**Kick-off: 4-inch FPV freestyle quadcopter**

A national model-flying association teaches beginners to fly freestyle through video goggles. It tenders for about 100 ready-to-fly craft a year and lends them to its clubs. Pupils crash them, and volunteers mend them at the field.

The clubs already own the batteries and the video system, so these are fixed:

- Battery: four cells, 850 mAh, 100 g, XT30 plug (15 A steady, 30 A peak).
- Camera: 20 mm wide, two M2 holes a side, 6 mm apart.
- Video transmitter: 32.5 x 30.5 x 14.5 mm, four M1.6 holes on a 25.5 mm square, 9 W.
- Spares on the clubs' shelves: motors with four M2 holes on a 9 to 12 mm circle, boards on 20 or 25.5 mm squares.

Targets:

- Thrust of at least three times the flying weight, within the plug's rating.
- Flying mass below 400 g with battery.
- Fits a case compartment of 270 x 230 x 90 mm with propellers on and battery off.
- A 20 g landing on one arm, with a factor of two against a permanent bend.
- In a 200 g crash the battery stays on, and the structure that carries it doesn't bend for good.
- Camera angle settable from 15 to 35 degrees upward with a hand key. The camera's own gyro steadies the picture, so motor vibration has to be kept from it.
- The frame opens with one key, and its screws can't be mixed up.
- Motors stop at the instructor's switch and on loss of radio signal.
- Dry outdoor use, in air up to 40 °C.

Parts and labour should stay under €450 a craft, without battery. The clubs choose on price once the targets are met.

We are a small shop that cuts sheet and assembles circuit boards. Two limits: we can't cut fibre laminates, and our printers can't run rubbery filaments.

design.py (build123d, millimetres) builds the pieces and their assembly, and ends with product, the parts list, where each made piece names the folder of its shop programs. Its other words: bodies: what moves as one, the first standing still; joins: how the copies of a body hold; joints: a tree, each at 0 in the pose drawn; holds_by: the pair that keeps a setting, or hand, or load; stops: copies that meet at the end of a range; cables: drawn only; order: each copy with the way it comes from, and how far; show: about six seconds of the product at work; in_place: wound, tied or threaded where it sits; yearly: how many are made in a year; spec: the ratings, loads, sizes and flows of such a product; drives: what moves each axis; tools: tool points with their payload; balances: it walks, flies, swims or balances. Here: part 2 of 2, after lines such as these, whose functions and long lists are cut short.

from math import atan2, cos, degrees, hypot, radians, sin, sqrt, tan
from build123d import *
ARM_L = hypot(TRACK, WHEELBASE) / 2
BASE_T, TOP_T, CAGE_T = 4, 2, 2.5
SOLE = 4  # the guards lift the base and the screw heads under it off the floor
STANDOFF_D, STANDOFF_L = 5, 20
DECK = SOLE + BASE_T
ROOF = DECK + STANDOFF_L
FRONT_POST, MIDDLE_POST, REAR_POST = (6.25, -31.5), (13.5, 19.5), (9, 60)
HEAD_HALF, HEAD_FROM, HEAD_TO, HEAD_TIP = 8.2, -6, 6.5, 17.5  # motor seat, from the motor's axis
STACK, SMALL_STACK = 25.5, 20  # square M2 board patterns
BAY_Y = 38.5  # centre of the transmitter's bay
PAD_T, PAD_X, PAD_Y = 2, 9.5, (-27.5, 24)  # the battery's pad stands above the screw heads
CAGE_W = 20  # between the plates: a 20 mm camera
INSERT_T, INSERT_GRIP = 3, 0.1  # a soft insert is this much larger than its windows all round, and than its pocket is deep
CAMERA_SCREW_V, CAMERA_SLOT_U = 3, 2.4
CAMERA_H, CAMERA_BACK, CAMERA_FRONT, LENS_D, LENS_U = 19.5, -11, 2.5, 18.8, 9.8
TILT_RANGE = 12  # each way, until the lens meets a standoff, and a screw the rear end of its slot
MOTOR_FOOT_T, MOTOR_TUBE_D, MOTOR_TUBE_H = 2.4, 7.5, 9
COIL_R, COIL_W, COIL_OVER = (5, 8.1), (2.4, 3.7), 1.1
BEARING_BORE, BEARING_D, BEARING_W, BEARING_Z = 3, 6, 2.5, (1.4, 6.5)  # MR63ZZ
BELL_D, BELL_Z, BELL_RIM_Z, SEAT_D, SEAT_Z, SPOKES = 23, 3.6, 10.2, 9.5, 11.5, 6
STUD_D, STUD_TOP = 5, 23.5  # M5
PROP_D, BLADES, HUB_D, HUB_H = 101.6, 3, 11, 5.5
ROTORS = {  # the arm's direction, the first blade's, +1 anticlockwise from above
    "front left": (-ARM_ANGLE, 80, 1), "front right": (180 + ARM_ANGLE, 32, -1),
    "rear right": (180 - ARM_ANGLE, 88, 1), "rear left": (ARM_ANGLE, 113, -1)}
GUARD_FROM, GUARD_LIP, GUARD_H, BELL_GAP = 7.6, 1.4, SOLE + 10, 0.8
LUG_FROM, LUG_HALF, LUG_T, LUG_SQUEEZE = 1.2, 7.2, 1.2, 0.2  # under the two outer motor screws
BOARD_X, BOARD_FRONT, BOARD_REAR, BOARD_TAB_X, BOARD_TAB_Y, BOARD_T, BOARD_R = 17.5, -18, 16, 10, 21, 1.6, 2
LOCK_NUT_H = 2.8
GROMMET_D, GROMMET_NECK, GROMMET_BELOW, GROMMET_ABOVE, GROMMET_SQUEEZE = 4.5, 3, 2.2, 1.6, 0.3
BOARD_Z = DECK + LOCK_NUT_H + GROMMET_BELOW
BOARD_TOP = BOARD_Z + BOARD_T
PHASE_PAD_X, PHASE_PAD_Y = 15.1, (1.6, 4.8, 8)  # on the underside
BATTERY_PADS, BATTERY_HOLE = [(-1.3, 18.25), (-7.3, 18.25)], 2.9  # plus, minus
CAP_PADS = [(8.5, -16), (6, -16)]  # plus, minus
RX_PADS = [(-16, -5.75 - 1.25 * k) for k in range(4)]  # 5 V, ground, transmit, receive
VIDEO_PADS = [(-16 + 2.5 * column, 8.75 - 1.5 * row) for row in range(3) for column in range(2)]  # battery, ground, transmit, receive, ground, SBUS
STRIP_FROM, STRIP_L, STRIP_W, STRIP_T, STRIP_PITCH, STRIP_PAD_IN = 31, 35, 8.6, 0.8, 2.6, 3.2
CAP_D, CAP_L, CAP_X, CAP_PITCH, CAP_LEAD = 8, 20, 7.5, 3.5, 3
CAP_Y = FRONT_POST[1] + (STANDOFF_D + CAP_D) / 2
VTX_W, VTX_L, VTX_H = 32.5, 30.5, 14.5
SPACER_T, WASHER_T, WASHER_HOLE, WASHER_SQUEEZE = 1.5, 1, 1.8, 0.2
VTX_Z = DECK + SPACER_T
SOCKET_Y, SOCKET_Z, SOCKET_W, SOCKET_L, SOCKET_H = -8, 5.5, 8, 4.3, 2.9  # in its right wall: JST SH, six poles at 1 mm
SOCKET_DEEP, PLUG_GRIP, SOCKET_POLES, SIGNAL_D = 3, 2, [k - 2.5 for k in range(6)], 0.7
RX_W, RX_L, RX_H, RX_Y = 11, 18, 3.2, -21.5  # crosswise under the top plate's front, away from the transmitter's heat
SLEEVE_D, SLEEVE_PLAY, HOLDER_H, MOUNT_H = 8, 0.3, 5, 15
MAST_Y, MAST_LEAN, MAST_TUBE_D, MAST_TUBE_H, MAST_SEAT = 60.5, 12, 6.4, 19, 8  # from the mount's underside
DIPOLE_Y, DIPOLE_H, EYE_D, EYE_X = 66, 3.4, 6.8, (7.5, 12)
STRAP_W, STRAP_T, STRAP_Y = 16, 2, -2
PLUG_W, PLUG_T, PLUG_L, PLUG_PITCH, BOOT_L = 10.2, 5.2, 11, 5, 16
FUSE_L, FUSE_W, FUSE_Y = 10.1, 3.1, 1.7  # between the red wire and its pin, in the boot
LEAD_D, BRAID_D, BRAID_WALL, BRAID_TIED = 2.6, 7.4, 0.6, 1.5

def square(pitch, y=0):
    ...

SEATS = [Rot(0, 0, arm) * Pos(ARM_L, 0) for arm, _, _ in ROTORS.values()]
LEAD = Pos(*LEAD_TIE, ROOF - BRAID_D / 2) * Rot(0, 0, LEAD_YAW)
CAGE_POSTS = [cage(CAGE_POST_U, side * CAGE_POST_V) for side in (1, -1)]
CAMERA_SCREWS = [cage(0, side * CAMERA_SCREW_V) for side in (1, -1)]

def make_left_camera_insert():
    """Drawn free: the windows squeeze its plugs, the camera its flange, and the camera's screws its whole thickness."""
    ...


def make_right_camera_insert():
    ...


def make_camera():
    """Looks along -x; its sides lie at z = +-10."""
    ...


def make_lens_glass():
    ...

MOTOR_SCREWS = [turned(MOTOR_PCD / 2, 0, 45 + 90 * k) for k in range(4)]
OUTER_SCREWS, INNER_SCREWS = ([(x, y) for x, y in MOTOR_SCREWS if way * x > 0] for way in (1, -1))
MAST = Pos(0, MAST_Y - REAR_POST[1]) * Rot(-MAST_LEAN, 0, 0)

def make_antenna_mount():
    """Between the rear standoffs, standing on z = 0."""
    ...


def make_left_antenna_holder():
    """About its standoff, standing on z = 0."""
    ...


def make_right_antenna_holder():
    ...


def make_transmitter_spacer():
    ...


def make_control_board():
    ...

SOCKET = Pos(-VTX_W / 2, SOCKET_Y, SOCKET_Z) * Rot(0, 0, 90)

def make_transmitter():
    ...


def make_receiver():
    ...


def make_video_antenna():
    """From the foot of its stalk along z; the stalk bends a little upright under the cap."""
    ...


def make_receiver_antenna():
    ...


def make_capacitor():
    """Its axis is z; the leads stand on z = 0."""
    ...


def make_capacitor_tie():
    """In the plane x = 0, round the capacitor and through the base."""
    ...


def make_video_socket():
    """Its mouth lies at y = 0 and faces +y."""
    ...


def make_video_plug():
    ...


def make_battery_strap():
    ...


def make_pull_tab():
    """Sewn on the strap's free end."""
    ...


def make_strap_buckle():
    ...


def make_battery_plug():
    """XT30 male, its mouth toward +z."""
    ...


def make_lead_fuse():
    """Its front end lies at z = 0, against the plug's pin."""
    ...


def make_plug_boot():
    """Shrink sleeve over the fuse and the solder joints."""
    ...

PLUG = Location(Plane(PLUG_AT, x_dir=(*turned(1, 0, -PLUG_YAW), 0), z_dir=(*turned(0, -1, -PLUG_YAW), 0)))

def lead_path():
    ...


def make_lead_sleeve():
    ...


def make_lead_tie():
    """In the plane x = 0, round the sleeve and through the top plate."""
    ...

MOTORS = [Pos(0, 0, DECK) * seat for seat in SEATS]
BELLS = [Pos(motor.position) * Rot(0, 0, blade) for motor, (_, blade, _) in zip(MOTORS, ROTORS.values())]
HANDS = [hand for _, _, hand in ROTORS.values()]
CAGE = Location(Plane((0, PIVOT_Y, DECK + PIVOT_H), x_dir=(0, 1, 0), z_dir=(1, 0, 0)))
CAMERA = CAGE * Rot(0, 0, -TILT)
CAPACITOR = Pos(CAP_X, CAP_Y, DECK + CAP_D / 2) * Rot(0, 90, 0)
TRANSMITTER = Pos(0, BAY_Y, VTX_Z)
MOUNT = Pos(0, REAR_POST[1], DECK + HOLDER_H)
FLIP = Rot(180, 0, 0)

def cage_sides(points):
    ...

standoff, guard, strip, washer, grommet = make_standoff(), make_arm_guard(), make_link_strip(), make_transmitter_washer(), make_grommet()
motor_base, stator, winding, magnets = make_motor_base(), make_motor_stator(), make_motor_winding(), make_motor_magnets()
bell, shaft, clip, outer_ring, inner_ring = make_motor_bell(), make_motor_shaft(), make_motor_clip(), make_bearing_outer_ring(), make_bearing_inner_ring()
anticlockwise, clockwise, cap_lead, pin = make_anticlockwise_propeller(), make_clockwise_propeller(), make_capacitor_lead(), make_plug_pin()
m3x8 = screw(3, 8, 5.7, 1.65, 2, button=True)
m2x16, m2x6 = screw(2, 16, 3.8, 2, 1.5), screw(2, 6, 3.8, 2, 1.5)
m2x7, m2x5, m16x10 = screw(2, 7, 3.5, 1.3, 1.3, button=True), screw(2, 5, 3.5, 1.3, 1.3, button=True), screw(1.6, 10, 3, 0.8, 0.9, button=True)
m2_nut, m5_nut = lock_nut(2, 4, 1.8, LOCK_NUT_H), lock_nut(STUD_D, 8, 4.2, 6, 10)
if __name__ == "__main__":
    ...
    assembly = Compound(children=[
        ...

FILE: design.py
        CAGE * Pos(0, 0, CAGE_W / 2 - INSERT_GRIP) * make_left_camera_insert(),  # Left camera insert-1
        CAGE * Pos(0, 0, INSERT_GRIP - CAGE_W / 2) * make_right_camera_insert(),  # Right camera insert-1
        *[CAGE * Pos(x, y, -STANDOFF_L / 2) * standoff for x, y in CAGE_POSTS],  # Standoff
        *[place * m3x8 for place in cage_sides(CAGE_POSTS)],  # Plate screw
        CAMERA * make_camera(),  # Camera-1
        CAMERA * make_lens_glass(),  # Lens glass-1
        *[place * m2x5 for place in cage_sides(CAMERA_SCREWS)],  # Camera screw
        *[seat * guard for seat in SEATS],  # Arm guard
        *[place * motor_base for place in MOTORS],  # Motor base
        *[place * stator for place in MOTORS],  # Motor stator
        *[place * winding for place in MOTORS],  # Motor winding
        *[place * Pos(0, 0, z) * outer_ring for z in BEARING_Z for place in MOTORS],  # Bearing outer ring
        *[place * Pos(0, 0, z) * inner_ring for z in BEARING_Z for place in BELLS],  # Bearing inner ring
        *[place * shaft for place in BELLS],  # Motor shaft
        *[place * clip for place in BELLS],  # Motor clip
        *[place * magnets for place in BELLS],  # Motor magnets
        *[place * bell for place in BELLS],  # Motor bell
        *[place * Pos(x, y, -BASE_T) * FLIP * m2x6 for place in MOTORS for x, y in INNER_SCREWS],  # Motor screw
        *[place * Pos(x, y, LUG_SQUEEZE - LUG_T - BASE_T) * FLIP * m2x7 for place in MOTORS for x, y in OUTER_SCREWS],  # Guard screw
        *[place * Pos(0, 0, SEAT_Z) * anticlockwise for place, hand in zip(BELLS, HANDS) if hand > 0],  # Anticlockwise propeller
        *[place * Pos(0, 0, SEAT_Z) * clockwise for place, hand in zip(BELLS, HANDS) if hand < 0],  # Clockwise propeller
        *[place * Pos(0, 0, SEAT_Z + HUB_H) * m5_nut for place in BELLS],  # Propeller nut
        *[place * Pos(STRIP_FROM + STRIP_L / 2 - ARM_L, 0) * strip for place in MOTORS],  # Link strip
        Pos(0, 0, BOARD_Z) * make_control_board(),  # Control board-1
        *[Pos(x, y, BOARD_Z) * grommet for x, y in square(STACK)],  # Grommet
        *[Pos(x, y, SOLE) * FLIP * m2x16 for x, y in square(STACK)],  # Board screw
        *[Pos(x, y, z) * m2_nut for z in (DECK, BOARD_TOP + GROMMET_ABOVE - GROMMET_SQUEEZE) for x, y in square(STACK)],  # Board nut
        CAPACITOR * make_capacitor(),  # Capacitor-1
        *[CAPACITOR * Pos(side * CAP_PITCH / 2, 0) * cap_lead for side in (-1, 1)],  # Capacitor lead
        Pos(0, CAP_Y, DECK) * make_capacitor_tie(),  # Capacitor tie-1
        Pos(0, BAY_Y, DECK) * make_transmitter_spacer(),  # Transmitter spacer-1
        *[Pos(0, BAY_Y + side * STACK / 2, SOLE - WASHER_T) * washer for side in (-1, 1)],  # Transmitter washer
        TRANSMITTER * make_transmitter(),  # Video transmitter-1
        TRANSMITTER * SOCKET * make_video_socket(),  # Video socket-1
        TRANSMITTER * SOCKET * make_video_plug(),  # Video plug-1
        *[Pos(x, y, SOLE - WASHER_T + WASHER_SQUEEZE) * FLIP * m16x10 for x, y in square(STACK, BAY_Y)],  # Transmitter screw
        Pos(0, RX_Y, ROOF) * make_receiver(),  # Receiver-1
        Pos(*REAR_POST, DECK) * make_left_antenna_holder(),  # Left antenna holder-1
        Pos(-REAR_POST[0], REAR_POST[1], DECK) * make_right_antenna_holder(),  # Right antenna holder-1
        Pos(0, DIPOLE_Y, DECK + DIPOLE_H) * make_receiver_antenna(),  # Receiver antenna-1
        MOUNT * make_antenna_mount(),  # Antenna mount-1
        MOUNT * MAST * Pos(0, 0, MAST_SEAT) * make_video_antenna(),  # Video antenna-1
        Pos(0, STRAP_Y, ROOF) * make_battery_strap(),  # Battery strap-1
        Pos(0, STRAP_Y, ROOF) * make_pull_tab(),  # Pull tab-1
        Pos(0, STRAP_Y, ROOF) * make_strap_buckle(),  # Strap buckle-1
        PLUG * make_battery_plug(),  # Battery plug-1
        *[PLUG * Pos(0, side * PLUG_PITCH / 2) * pin for side in (1, -1)],  # Plug pin
        PLUG * Pos(0, FUSE_Y) * make_lead_fuse(),  # Lead fuse-1
        PLUG * make_plug_boot(),  # Plug boot-1
        Location() * make_lead_sleeve(),  # Lead sleeve-1
        LEAD * make_lead_tie(),  # Lead tie-1
    ])


def spot(place, x=0, y=0, z=0):
    return [round(v, 2) for v in (place * Pos(x, y, z)).position]


def heading(place, x=0, y=0, z=0):
    return [round(v, 3) for v in (place * Pos(x, y, z)).position - place.position]


def wire(d, colour, *through):
    return {"d": d, "finish": f"{colour} rubber" if colour else "tin", "through": [stop if isinstance(stop[0], str) else ["frame", *stop] for stop in through]}


def phase_wires(motor):
    """Three from the motor to its link strip, and three on from there to the lands under the board's edge."""
    side, end = (1 if v > 0 else -1 for v in (motor.position.X, motor.position.Y))
    inward, on_strip = heading(motor, -1), STRIP_T + PHASE_D / 2
    inner, outer = STRIP_FROM + STRIP_PAD_IN - ARM_L, STRIP_FROM + STRIP_L - STRIP_PAD_IN - ARM_L
    for k, pad_y in zip((-1, 0, 1), PHASE_PAD_Y):
        across = k * side * end
        on_land = lambda x: (spot(motor, x, across * STRIP_PITCH, on_strip), inward)
        yield wire(PHASE_D, "black", (spot(motor, -COIL_R[0] - 1, across * PHASE_PITCH, MOTOR_FOOT_T), inward),
                   (spot(motor, -BELL_D / 2 - 1.5, across * PHASE_PITCH, on_strip), inward), on_land(outer + TINNED_L / 2))
        yield wire(PHASE_D, "black", on_land(inner - TINNED_L / 2), ([side * PHASE_PAD_X, end * pad_y, BOARD_Z - PHASE_D / 2], [-side * 0.8, -end * 0.6, 0]))
        for x in (inner, outer):  # their bare ends, soldered down
            yield wire(PHASE_D, None, on_land(x + TINNED_L / 2), on_land(x - TINNED_L / 2))


def battery_wires():
    """From the board's holes through the sleeve, where the pair twists, to the plug: red to the fuse at its square edge, black to the pin at its round one."""
    path = lead_path()
    sideways = radians(LEAD_TWIST) * LEAD_D / 2 / path.length
    ends = ((FUSE_Y, -FUSE_L), (-PLUG_PITCH / 2, 0))
    for (x, y), colour, side, end in zip(BATTERY_PADS, ("red", "black"), (1, -1), ends):
        across, stops = Vector(heading(LEAD, y=side)), []
        for k in range(LEAD_STOPS + 1):
            at, way = path @ (k / LEAD_STOPS), path % (k / LEAD_STOPS)
            across = (across - way * across.dot(way)).normalized()
            out = across.rotate(Axis((0, 0, 0), way), LEAD_TWIST * k / LEAD_STOPS)
            stops.append((spot(Pos(at + out * LEAD_D / 2)), [round(v, 3) for v in way + way.cross(out) * sideways]))
        yield wire(LEAD_D, colour, ([x, y, BOARD_TOP], [0.2, -0.1, 1]), *stops, (spot(PLUG, 0, *end), heading(PLUG, z=1)))


def capacitor_wires():
    x, y, z = CAP_X + CAP_LEAD / 2, CAP_Y + 1, DECK + CAP_D / 2
    yield wire(CAP_WIRE_D, "black", ([x, y, z - CAP_PITCH / 2], [0, 1, -0.1]), ([*CAP_PADS[0], BOARD_Z], [0, 0.4, 1]))
    yield wire(CAP_WIRE_D, "black", ([x, y, z + CAP_PITCH / 2], [0, 0.5, 1]), ([*CAP_PADS[1], BOARD_TOP], [-0.4, 0.8, -0.6]))


def video_wires():
    """From the plug in a slack bow round the right middle standoff, to the lands on the board's edge."""
    socket = TRANSMITTER * SOCKET * Pos(0, 0, SOCKET_H / 2)
    for k, (pole, pad, colour) in enumerate(zip(SOCKET_POLES, VIDEO_PADS, ("red", "black", "white", "grey", "brown", "yellow"))):
        row, column = divmod(k, 2)
        bow = [-BOW_X - row * WIRE_PITCH, MIDDLE_POST[1], socket.position.Z + (column + 1) * WIRE_PITCH]
        yield wire(SIGNAL_D, colour, (spot(socket, pole, -SOCKET_DEEP - 0.5), RIGHT), (spot(socket, pole, PLUG_GRIP), RIGHT),
                   (bow, FRONT), ([*pad, BOARD_TOP], [0.8, -0.2, -0.6]))


def receiver_wires():
    """In a slack bow round the front right board screw, long enough to lift the top plate and turn it over."""
    for k, (pad, colour) in enumerate(zip(RX_PADS, ("red", "black", "yellow", "white"))):
        yield wire(SIGNAL_D, colour, ([*pad, BOARD_TOP], [-0.8, -0.2, 0.6]), ([-BOW_X - (3 - k) * WIRE_PITCH, -STACK / 2 - 2, ROOF - 7], [0, -1, 0.4]),
                   ([-RX_L / 2, RX_Y + (k - 1.5) * 1.5, ROOF - RX_H / 2], LEFT))


def tapped(points, d, pitch, z0, z1):
    return [{"male": False, "d": d, "pitch": pitch, "from": [x, y, z0], "to": [x, y, z1]} for x, y in points]


def button_head(d, pitch, length, grams):
    return {"bought": f"button head socket screw M{d} x {length}", "material": "steel", **BLACK_STEEL, "grams": grams,
            "threads": [{"male": True, "d": d, "pitch": pitch, "from": [0, 0, 0], "to": [0, 0, -length]}]}


def copies(name, *numbers):
    return [f"{name}-{n}" for n in numbers]


def run(name, count):
    return copies(name, *range(1, count + 1))


def rotor_parts(n):
    """What turns in motor n."""
    return [*copies("Bearing inner ring", n, n + 4), f"Motor shaft-{n}", f"Motor clip-{n}", f"Motor magnets-{n}", f"Motor bell-{n}"]


def stator_parts(n):
    return [f"Motor base-{n}", f"Motor stator-{n}", f"Motor winding-{n}", *copies("Bearing outer ring", n, n + 4)]


def put(names, way, travel):
    return {"put": names, "from": way, "travel": travel}


PHASE_D, CAP_WIRE_D, COAX_D, CAMERA_COAX_D, LEAD_STOPS = 1.4, 1.2, 1.1, 1.6, 12
LEAD_TWIST = -115  # of the two battery wires along their sleeve
PHASE_PITCH, TINNED_L = 1.5, 2.6
VTX_FRONT, VTX_REAR, VTX_TOP = BAY_Y - VTX_L / 2, BAY_Y + VTX_L / 2, VTX_Z + VTX_H
BOW_X, WIRE_PITCH = 21, 0.8
COAX_Z, CAMERA_COAX_X = BOARD_TOP + 3.8, -9.7
DIPOLE_COAX_X, DIPOLE_COAX_Z, DIPOLE_COAX_DROP = -8, COAX_Z + 2, (-3, VTX_REAR + 2.2)
KV, CELL_VOLTS, CELLS, RATED_AMPS, PEAK_AMPS, GATE_VOLTS = 3400, 3.7, 4, 10, 15, 10
TORQUE_PER_AMP = 9.55 / KV
THRUST, BATTERY_KG, FLYING_KG = 4.9, 0.1, 0.35  # newtons from one rotor at its peak torque and 30,000 rpm
LANDING, STRAP_PULL = 70, 200  # newtons: 20 g on one arm, and 200 g of the battery in its strap
PROPELLERS = [f"{'Anticlockwise' if hand > 0 else 'Clockwise'} propeller-{k // 2 + 1}" for k, hand in enumerate(HANDS)]
ABOVE, BELOW, LEFT, RIGHT, REAR, FRONT = [0, 0, 1], [0, 0, -1], [1, 0, 0], [-1, 0, 0], [0, 1, 0], [0, -1, 0]
MOTOR = "brushless outrunner motor 1804, 3400 KV, 12N14P, 4S, 15 A, shaft M5"
CAMERA_UNIT, STRAP, PIGTAIL = "digital FPV camera, 20 mm, with coaxial cable", "hook-and-loop battery strap 16 x 180 with buckle", "XT30 male battery lead, 16 AWG, 15 A, 30 A peak, sleeved, with a 40 A fuse in the red wire"
CAPACITOR_UNIT = "low-ESR electrolytic capacitor 470 uF 35 V, 8 x 20"
VIDEO_UNIT = "digital video transmitter 5.8 GHz, 7.4 to 26.4 V, 9 W, with JST SH socket"
PLATE = {"material": "aluminium 7075-T6", "finish": "black anodised"}
SOFT_LIME, SOFT_TEAL = ({"material": "TPU", "finish": f"{colour} plastic"} for colour in ("#a4dc28", "#4cb4b8"))
LIME = {**SOFT_LIME, "material": "PETG"}
HEATPROOF = {"material": "silicone", "finish": "black rubber"}
BLACK_STEEL = {"finish": "blackened steel"}
TIE = {"bought": "cable tie 1.8 x 70, nylon, 35 N", "material": "PA6", "finish": "black plastic", "grams": 0.1, "flexible": True}
SMOKE = {"material": "PC", "finish": "#60636a clear plastic", "grams": 3}

product = {
    "name": "4-inch FPV freestyle quadcopter",
    "yearly": 100,
    "pieces": {
        "Base plate": {"folder": "base_plate", **PLATE},
        "Top plate": {"folder": "top_plate", **PLATE},
        "Left camera plate": {"folder": "left_camera_plate", **PLATE},
        "Right camera plate": {"folder": "right_camera_plate", **PLATE},
        "Left camera insert": {"folder": "left_camera_insert", **SOFT_TEAL},
        "Right camera insert": {"folder": "right_camera_insert", **SOFT_TEAL},
        "Arm guard": {"folder": "arm_guard", **SOFT_LIME},
        "Battery pad": {"folder": "battery_pad", "material": "rubber EPDM", "finish": "black rubber"},
        "Antenna mount": {"folder": "antenna_mount", **LIME},
        "Left antenna holder": {"folder": "left_antenna_holder", **LIME},
        "Right antenna holder": {"folder": "right_antenna_holder", **LIME},
        "Transmitter spacer": {"folder": "transmitter_spacer", **HEATPROOF},
        "Transmitter washer": {"folder": "transmitter_washer", **HEATPROOF},
        "Control board": {"folder": "control_board", "material": "FR4", "finish": "black plastic"},
        "Link strip": {"folder": "link_strip", "material": "FR4", "finish": "black plastic"},
        "Standoff": {"bought": "aluminium round standoff M3 x 20, threaded, outside 5", "material": "aluminium", "finish": "black anodised", "grams": 0.75,
                     "threads": tapped([(0, 0)], 3, 0.5, 0, STANDOFF_L)},
        # The screws that go into aluminium (standoffs, motors, camera, transmitter) are set in removable threadlocker; plain threads here
        "Base screw": {"bought": "ISO7380 M3x8", **BLACK_STEEL},
        "Plate screw": {"bought": "ISO7380 M3x8", **BLACK_STEEL},
        "Motor screw": {"bought": "ISO4762 M2x6", **BLACK_STEEL},
        "Board screw": {"bought": "ISO4762 M2x16", **BLACK_STEEL},
        "Board nut": {"bought": "nylon-insert lock nut M2, 4 across flats, 2.8 high", "material": "steel", **BLACK_STEEL, "grams": 0.18,
                      "threads": tapped([(0, 0)], 2, 0.4, 0, LOCK_NUT_H)},
        "Transmitter screw": button_head(1.6, 0.35, 10, 0.16),
        "Camera screw": button_head(2, 0.4, 5, 0.18),
        "Guard screw": button_head(2, 0.4, 7, 0.22),
        "Propeller nut": {"bought": "flanged nylon-insert lock nut M5, low", "material": "steel", **BLACK_STEEL, "grams": 1.3,
                          "threads": tapped([(0, 0)], STUD_D, 0.8, 0, 6)},
        "Motor base": {"bought": MOTOR, "material": "aluminium 6061", "finish": "aluminium", "grams": 1,
                       "threads": tapped(MOTOR_SCREWS, 2, 0.4, 0, MOTOR_FOOT_T)},
        "Motor stator": {"bought": MOTOR, "material": "silicon steel", "finish": "dark grey paint", "grams": 3.4},
        "Motor winding": {"bought": MOTOR, "material": "copper", "finish": "copper", "grams": 2.6},
        "Bearing outer ring": {"bought": MOTOR, "material": "bearing steel", "finish": "steel", "grams": 0.18},
        "Bearing inner ring": {"bought": MOTOR, "material": "bearing steel", "finish": "steel", "grams": 0.1},
        "Motor shaft": {"bought": MOTOR, "material": "steel", "finish": "steel", "grams": 2.3,
                        "threads": [{"male": True, "d": STUD_D, "pitch": 0.8, "from": [0, 0, SEAT_Z + 3], "to": [0, 0, STUD_TOP]}]},
        "Motor clip": {"bought": MOTOR, "material": "spring steel", **BLACK_STEEL, "grams": 0.03},
        "Motor magnets": {"bought": MOTOR, "material": "neodymium on steel", "finish": "nickel", "grams": 3.8},
        "Motor bell": {"bought": MOTOR, "material": "aluminium 7075", "finish": "aluminium", "grams": 1.5},
        "Anticlockwise propeller": {"bought": "three-blade propeller 4 x 4, 5 mm bore, anticlockwise", **SMOKE},
        "Clockwise propeller": {"bought": "three-blade propeller 4 x 4, 5 mm bore, clockwise", **SMOKE},
        "Camera": {"bought": CAMERA_UNIT, "material": "aluminium and plastic", "finish": "#26272a plastic", "grams": 7.9,
                   "threads": [t for side in (1, -1) for t in tapped([(0, CAMERA_SCREW_V), (0, -CAMERA_SCREW_V)], 2, 0.4, side * CAGE_W / 2, side * (CAGE_W / 2 - 3))]},
        "Lens glass": {"bought": CAMERA_UNIT, "material": "glass", "finish": "#0a0808 plastic", "grams": 0.4},
        "Video transmitter": {"bought": VIDEO_UNIT, "material": "aluminium", "finish": "#34353a paint", "grams": 28,
                              "threads": tapped(square(STACK), 1.6, 0.35, 0, 4.5)},
        "Video antenna": {"bought": "video antenna 5.8 GHz with coaxial lead, in a moulded sleeve", "material": "TPE", "finish": "#26282e plastic", "grams": 3},
        "Receiver": {"bought": "radio control receiver, 5 V 0.1 A, sleeved", "material": "FR4", "finish": "black plastic", "grams": 1.7},
        "Receiver antenna": {"bought": "T dipole antenna with coaxial lead, in a moulded sleeve", "material": "TPE", "finish": "black plastic", "grams": 2.5},
        "Video socket": {"bought": VIDEO_UNIT, "material": "PA6", "finish": "#d8d2c0 plastic", "grams": 0.15},
        "Video plug": {"bought": "JST SH plug SHR-06V-S, 1 A", "material": "PA6", "finish": "#d8d2c0 plastic", "grams": 0.1},
        "Grommet": {"bought": "silicone board grommet M2, for a 3 mm hole", "material": "silicone", "finish": "black rubber", "grams": 0.09},
        "Capacitor": {"bought": CAPACITOR_UNIT, "material": "aluminium", "finish": "black plastic", "grams": 1.7},
        "Capacitor lead": {"bought": CAPACITOR_UNIT, "material": "tinned copper", "finish": "tin", "grams": 0.07},
        "Capacitor tie": TIE,
        "Lead tie": TIE,
        "Battery strap": {"bought": STRAP, "material": "fabric", "finish": "#1c1b1e fabric", "grams": 3.5},
        "Pull tab": {"bought": STRAP, "material": "fabric", "finish": "#6f6c50 fabric", "grams": 0.2},
        "Strap buckle": {"bought": STRAP, "material": "steel", **BLACK_STEEL, "grams": 1.3},
        "Battery plug": {"bought": PIGTAIL, "material": "PA6", "finish": "#f2bc45 plastic", "grams": 0.5},
        "Plug pin": {"bought": PIGTAIL, "material": "brass", "finish": "gold", "grams": 0.3},
        "Lead fuse": {"bought": PIGTAIL, "material": "ceramic", "finish": "#d8d2c0 plastic", "grams": 0.4},
        "Plug boot": {"bought": PIGTAIL, "material": "rubber", "finish": "black rubber", "grams": 0.3},
        "Lead sleeve": {"bought": PIGTAIL, "material": "fabric", "finish": "#1c1b1e fabric", "grams": 3},
    },
    "bodies": {
        "frame": [],
        **{f"{name} rotor": [*rotor_parts(n), PROPELLERS[n - 1], f"Propeller nut-{n}"] for n, name in enumerate(ROTORS, 1)},
        "camera": ["Camera-1", "Lens glass-1", *run("Camera screw", 4)],
    },
    "joins": [
        *[[strip, "Base plate-1", "glue"] for strip in run("Link strip", 4)],  # double-sided tape, which also insulates
        ["Receiver-1", "Top plate-1", "glue"], ["Battery pad-1", "Top plate-1", "glue"],  # double-sided tape
        ["Video plug-1", "Video socket-1", "press"],  # held by its contacts, and pulled by hand
        ["Video antenna-1", "Antenna mount-1", "press"],
        ["Receiver antenna-1", "Left antenna holder-1", "press"], ["Receiver antenna-1", "Right antenna holder-1", "press"],
        ["Capacitor tie-1", "Capacitor-1", "tie"], ["Capacitor tie-1", "Base plate-1", "tie"],
        ["Lead tie-1", "Lead sleeve-1", "tie"], ["Lead tie-1", "Top plate-1", "tie"],
        # The lead comes made up: pins moulded into the plug, fuse soldered to the red wire's pin, boot shrunk and glued over plug and sleeve
        *[[pin, "Battery plug-1", "glue"] for pin in run("Plug pin", 2)], ["Lead fuse-1", "Plug pin-1", "glue"],
        ["Plug boot-1", "Battery plug-1", "glue"], ["Plug boot-1", "Lead sleeve-1", "glue"],
        ["Battery strap-1", "Top plate-1", "tie"],  # a loose loop round the plate's waist, until it is drawn tight over a battery
    ],
    "joints": [
        *[{"name": f"{name} rotor", "type": "hinge", "on": "frame", "moves": f"{name} rotor", "at": spot(motor), "axis": [0, 0, hand]}
          for name, motor, hand in zip(ROTORS, MOTORS, HANDS)],
        # The camera has no pin: loosened, it also slides 2.4 forward in its slots. It turns here about the middle of its screws
        {"name": "camera tilt", "type": "hinge", "on": "frame", "moves": "camera", "at": spot(CAGE), "axis": RIGHT, "range": [-TILT_RANGE, TILT_RANGE],
         "holds_by": ["Camera screw-1", "Left camera insert-1"]},
    ],
    "stops": [{"joint": "camera tilt", "at": TILT_RANGE, "between": ["Camera-1", "Standoff-7"]},
              {"joint": "camera tilt", "at": -TILT_RANGE, "between": ["Camera-1", "Standoff-8"]}],
    # Direct drives. The speed is the unloaded one; a propeller takes the peak torque at 30,000 rpm, and hovers at 12,600 on 0.007 N m.
    "drives": [{"joint": f"{name} rotor", "by": [f"Motor stator-{n}", f"Motor magnets-{n}"], "rated": round(RATED_AMPS * TORQUE_PER_AMP, 3),
                "peak": round(PEAK_AMPS * TORQUE_PER_AMP, 3), "speed": round(KV * CELLS * CELL_VOLTS * 6), "brake": False} for n, name in enumerate(ROTORS, 1)],
    "tools": [{"on": "Battery pad-1", "at": [0, STRAP_Y, ROOF + TOP_T + PAD_T], "payload_kg": BATTERY_KG}],  # the flight battery
    "balances": True,  # it flies
    # Rails: battery, 14.8 V (16.8 full), from the XT30 plug by two 16 AWG wires and two shunts, with the suppressor D1 and the capacitor on two wires;
    #   10 V, 0.03 A, for the gates, by the regulator U6; 5 V, 0.5 A, through a diode from the step-down converter U2 or from USB;
    #   3.3 V, 0.2 A, from 5 V by the regulator U3.
    #   The plug bears 15 A for good and 30 A at the peak. Hovering takes 5 A, and a 4-minute flight 11 A on average. A 40 A fuse in the
    #   red wire, close behind the plug, blows on a dead short. U4 reads the shunts and holds the battery's current to 30 A, which gives 14 N of thrust. The board's copper bears 60 A.
    # Motors, 10 A rated and 15 A peak: front left U11, U21, J11; front right U12, U22, J12; rear right U13, U23, J13; rear left U14, U24, J14
    #   (gate driver, commutator, lands), each with six 60 A transistors, and three 22 AWG wires by way of its link strip.
    #   A motor's own current isn't measured. Its commutator knows the speed, keeps the mean voltage within 3 V of the back-EMF (15 A in 0.2 ohm),
    #   and shuts the bridge when the rotor is blocked.
    # The rotors have no brake and no encoder: the commutator reads the idle phase. Gyro U5 and current sensor U1 sit on the board, at 3.3 V.
    # Video transmitter: battery rail, 0.6 A, and serial data by six wires from J3 to its plug. It feeds the camera and its antenna, each by a coaxial cable.
    # Receiver: 5 V, 0.1 A, and serial data by four wires from J4; its antenna by a coaxial cable.
    # USB, for setting up: the TVS array U7 clamps both data lines at the socket J2.
    # Stop: the radio's arming switch, or loss of its signal, turns all gates off; pulling the plug cuts every rail.
    "cables": [
        *[w for motor in MOTORS for w in phase_wires(motor)], *battery_wires(), *capacitor_wires(), *video_wires(), *receiver_wires(),
        wire(CAMERA_COAX_D, "black", ("camera", spot(CAMERA, -CAMERA_BACK), heading(CAMERA, 1)), ([2, CAP_Y, COAX_Z], REAR),
             ([-5, 0, COAX_Z], [-0.3, 1, 0]), ([CAMERA_COAX_X, BOARD_REAR, COAX_Z], REAR), ([CAMERA_COAX_X, VTX_FRONT, COAX_Z], REAR)),
        wire(COAX_D, "black", (spot(MOUNT * MAST, z=MAST_SEAT + 1), heading(MAST, z=-1)), ([0, VTX_REAR, DECK + HOLDER_H + 1], FRONT)),
        wire(COAX_D, "black", ([DIPOLE_COAX_DROP[0], DIPOLE_Y - 3.6, DECK + DIPOLE_H - 0.5], FRONT), ([*DIPOLE_COAX_DROP, VTX_Z + VTX_H / 2], ABOVE),
             ([*DIPOLE_COAX_DROP, VTX_TOP - 2], ABOVE), ([DIPOLE_COAX_DROP[0] - 1, VTX_REAR - 3, VTX_TOP + 2], FRONT),
             ([DIPOLE_COAX_X, VTX_FRONT, VTX_TOP + 2], FRONT), ([DIPOLE_COAX_X, STRAP_Y + STRAP_W / 2, DIPOLE_COAX_Z], FRONT),
             ([DIPOLE_COAX_X, STRAP_Y - STRAP_W / 2, DIPOLE_COAX_Z], FRONT), ([DIPOLE_COAX_X + 2, RX_Y, ROOF - RX_H], [0, -1, 0.5])),
    ],
    "order": [
        {"put": ["Base plate-1"]},
        put(run("Standoff", 6), ABOVE, 10), put(run("Base screw", 6), BELOW, 15),
        put(run("Board screw", 4), BELOW, 20), put(run("Board nut", 4), ABOVE, 20),
        *[put([f"Arm guard-{n}"], heading(motor, 1), 25) for n, motor in enumerate(MOTORS, 1)],
        *[put(stator_parts(n) + rotor_parts(n), ABOVE, 20) for n in range(1, 5)],
        put(run("Motor screw", 8) + run("Guard screw", 8), BELOW, 12), put(run("Link strip", 4), ABOVE, 10),
        {"group": "board", "steps": [{"put": ["Control board-1"]}, put(run("Grommet", 4), BELOW, 10)]},
        put(["@board"], ABOVE, 25), put(copies("Board nut", 5, 6, 7, 8), ABOVE, 15),
        put(["Capacitor-1", *run("Capacitor lead", 2)], ABOVE, 25), {"put": ["Capacitor tie-1"], "in_place": "tied"},
        put(["Transmitter spacer-1"], ABOVE, 25), put(["Video transmitter-1", "Video socket-1"], ABOVE, 25),
        put(run("Transmitter washer", 2), BELOW, 10), put(run("Transmitter screw", 4), BELOW, 15), put(["Video plug-1"], RIGHT, 10),
        {"group": "dipole", "steps": [{"put": ["Receiver antenna-1"]}, put(["Left antenna holder-1"], LEFT, 45), put(["Right antenna holder-1"], RIGHT, 45)]},
        put(["@dipole"], ABOVE, 25), put(["Antenna mount-1"], ABOVE, 20), put(["Video antenna-1"], heading(MAST, z=1), 20),
        {"group": "left cheek", "steps": [{"put": ["Left camera plate-1"]}, put(["Left camera insert-1"], RIGHT, 10)]},
        {"group": "cage", "steps": [
            {"put": ["Right camera plate-1"]}, put(["Right camera insert-1"], LEFT, 10), put(copies("Standoff", 7, 8), LEFT, 10),
            put(copies("Plate screw", 9, 10), RIGHT, 10), put(["Camera-1", "Lens glass-1"], LEFT, 25), put(copies("Camera screw", 3, 4), RIGHT, 10),
            put(["@left cheek"], LEFT, 10), put([*copies("Plate screw", 7, 8), *copies("Camera screw", 1, 2)], LEFT, 10)]},
        put(["@cage"], ABOVE, 30),
        {"group": "roof", "steps": [{"put": ["Top plate-1"]}, put(["Battery pad-1"], ABOVE, 10), put(["Receiver-1"], BELOW, 10)]},
        put(["@roof"], ABOVE, 20), put(run("Plate screw", 6), ABOVE, 12),
        # The lead is one unit, soldered to the board before this is seated; it is bent round the top plate and tied here
        {"put": ["Lead sleeve-1"], "in_place": "threaded"}, {"put": ["Lead tie-1"], "in_place": "tied"},
        put(["Battery plug-1", *run("Plug pin", 2), "Lead fuse-1", "Plug boot-1"], heading(PLUG, z=1), 10),
        # The buckle comes sewn to the strap
        put(["Strap buckle-1"], RIGHT, 10), {"put": ["Battery strap-1", "Pull tab-1"], "in_place": "threaded"},
        put(PROPELLERS, ABOVE, 20), put(run("Propeller nut", 4), ABOVE, 12),
    ],
    "show": [
        {"move": {"camera tilt": -TILT_RANGE}, "seconds": 0.7},
        {"move": {"camera tilt": 5}, "seconds": 0.8},
        {"move": {f"{name} rotor": 540 for name in ROTORS}, "seconds": 1.5},
        {"move": {f"{name} rotor": 3600 for name in ROTORS}, "seconds": 3, "steady": True},
    ],
    "spec": {"grams": 250, "volts": CELLS * CELL_VOLTS,  # without the battery
             "loads": [*[{"on": f"Motor base-{n}", "newtons": THRUST, "way": ABOVE} for n in range(1, 5)],
                       {"on": "Top plate-1", "newtons": round(4 * THRUST * BATTERY_KG / FLYING_KG, 1), "way": BELOW, "at": [0, STRAP_Y, ROOF + TOP_T]},
                       {"on": "Base plate-1", "newtons": LANDING, "way": ABOVE, "at": spot(MOTORS[0], (GUARD_FROM + HEAD_TIP) / 2, 0, -BASE_T)},
                       {"on": "Top plate-1", "newtons": STRAP_PULL, "way": ABOVE, "at": [0, STRAP_Y, ROOF]}]},
}
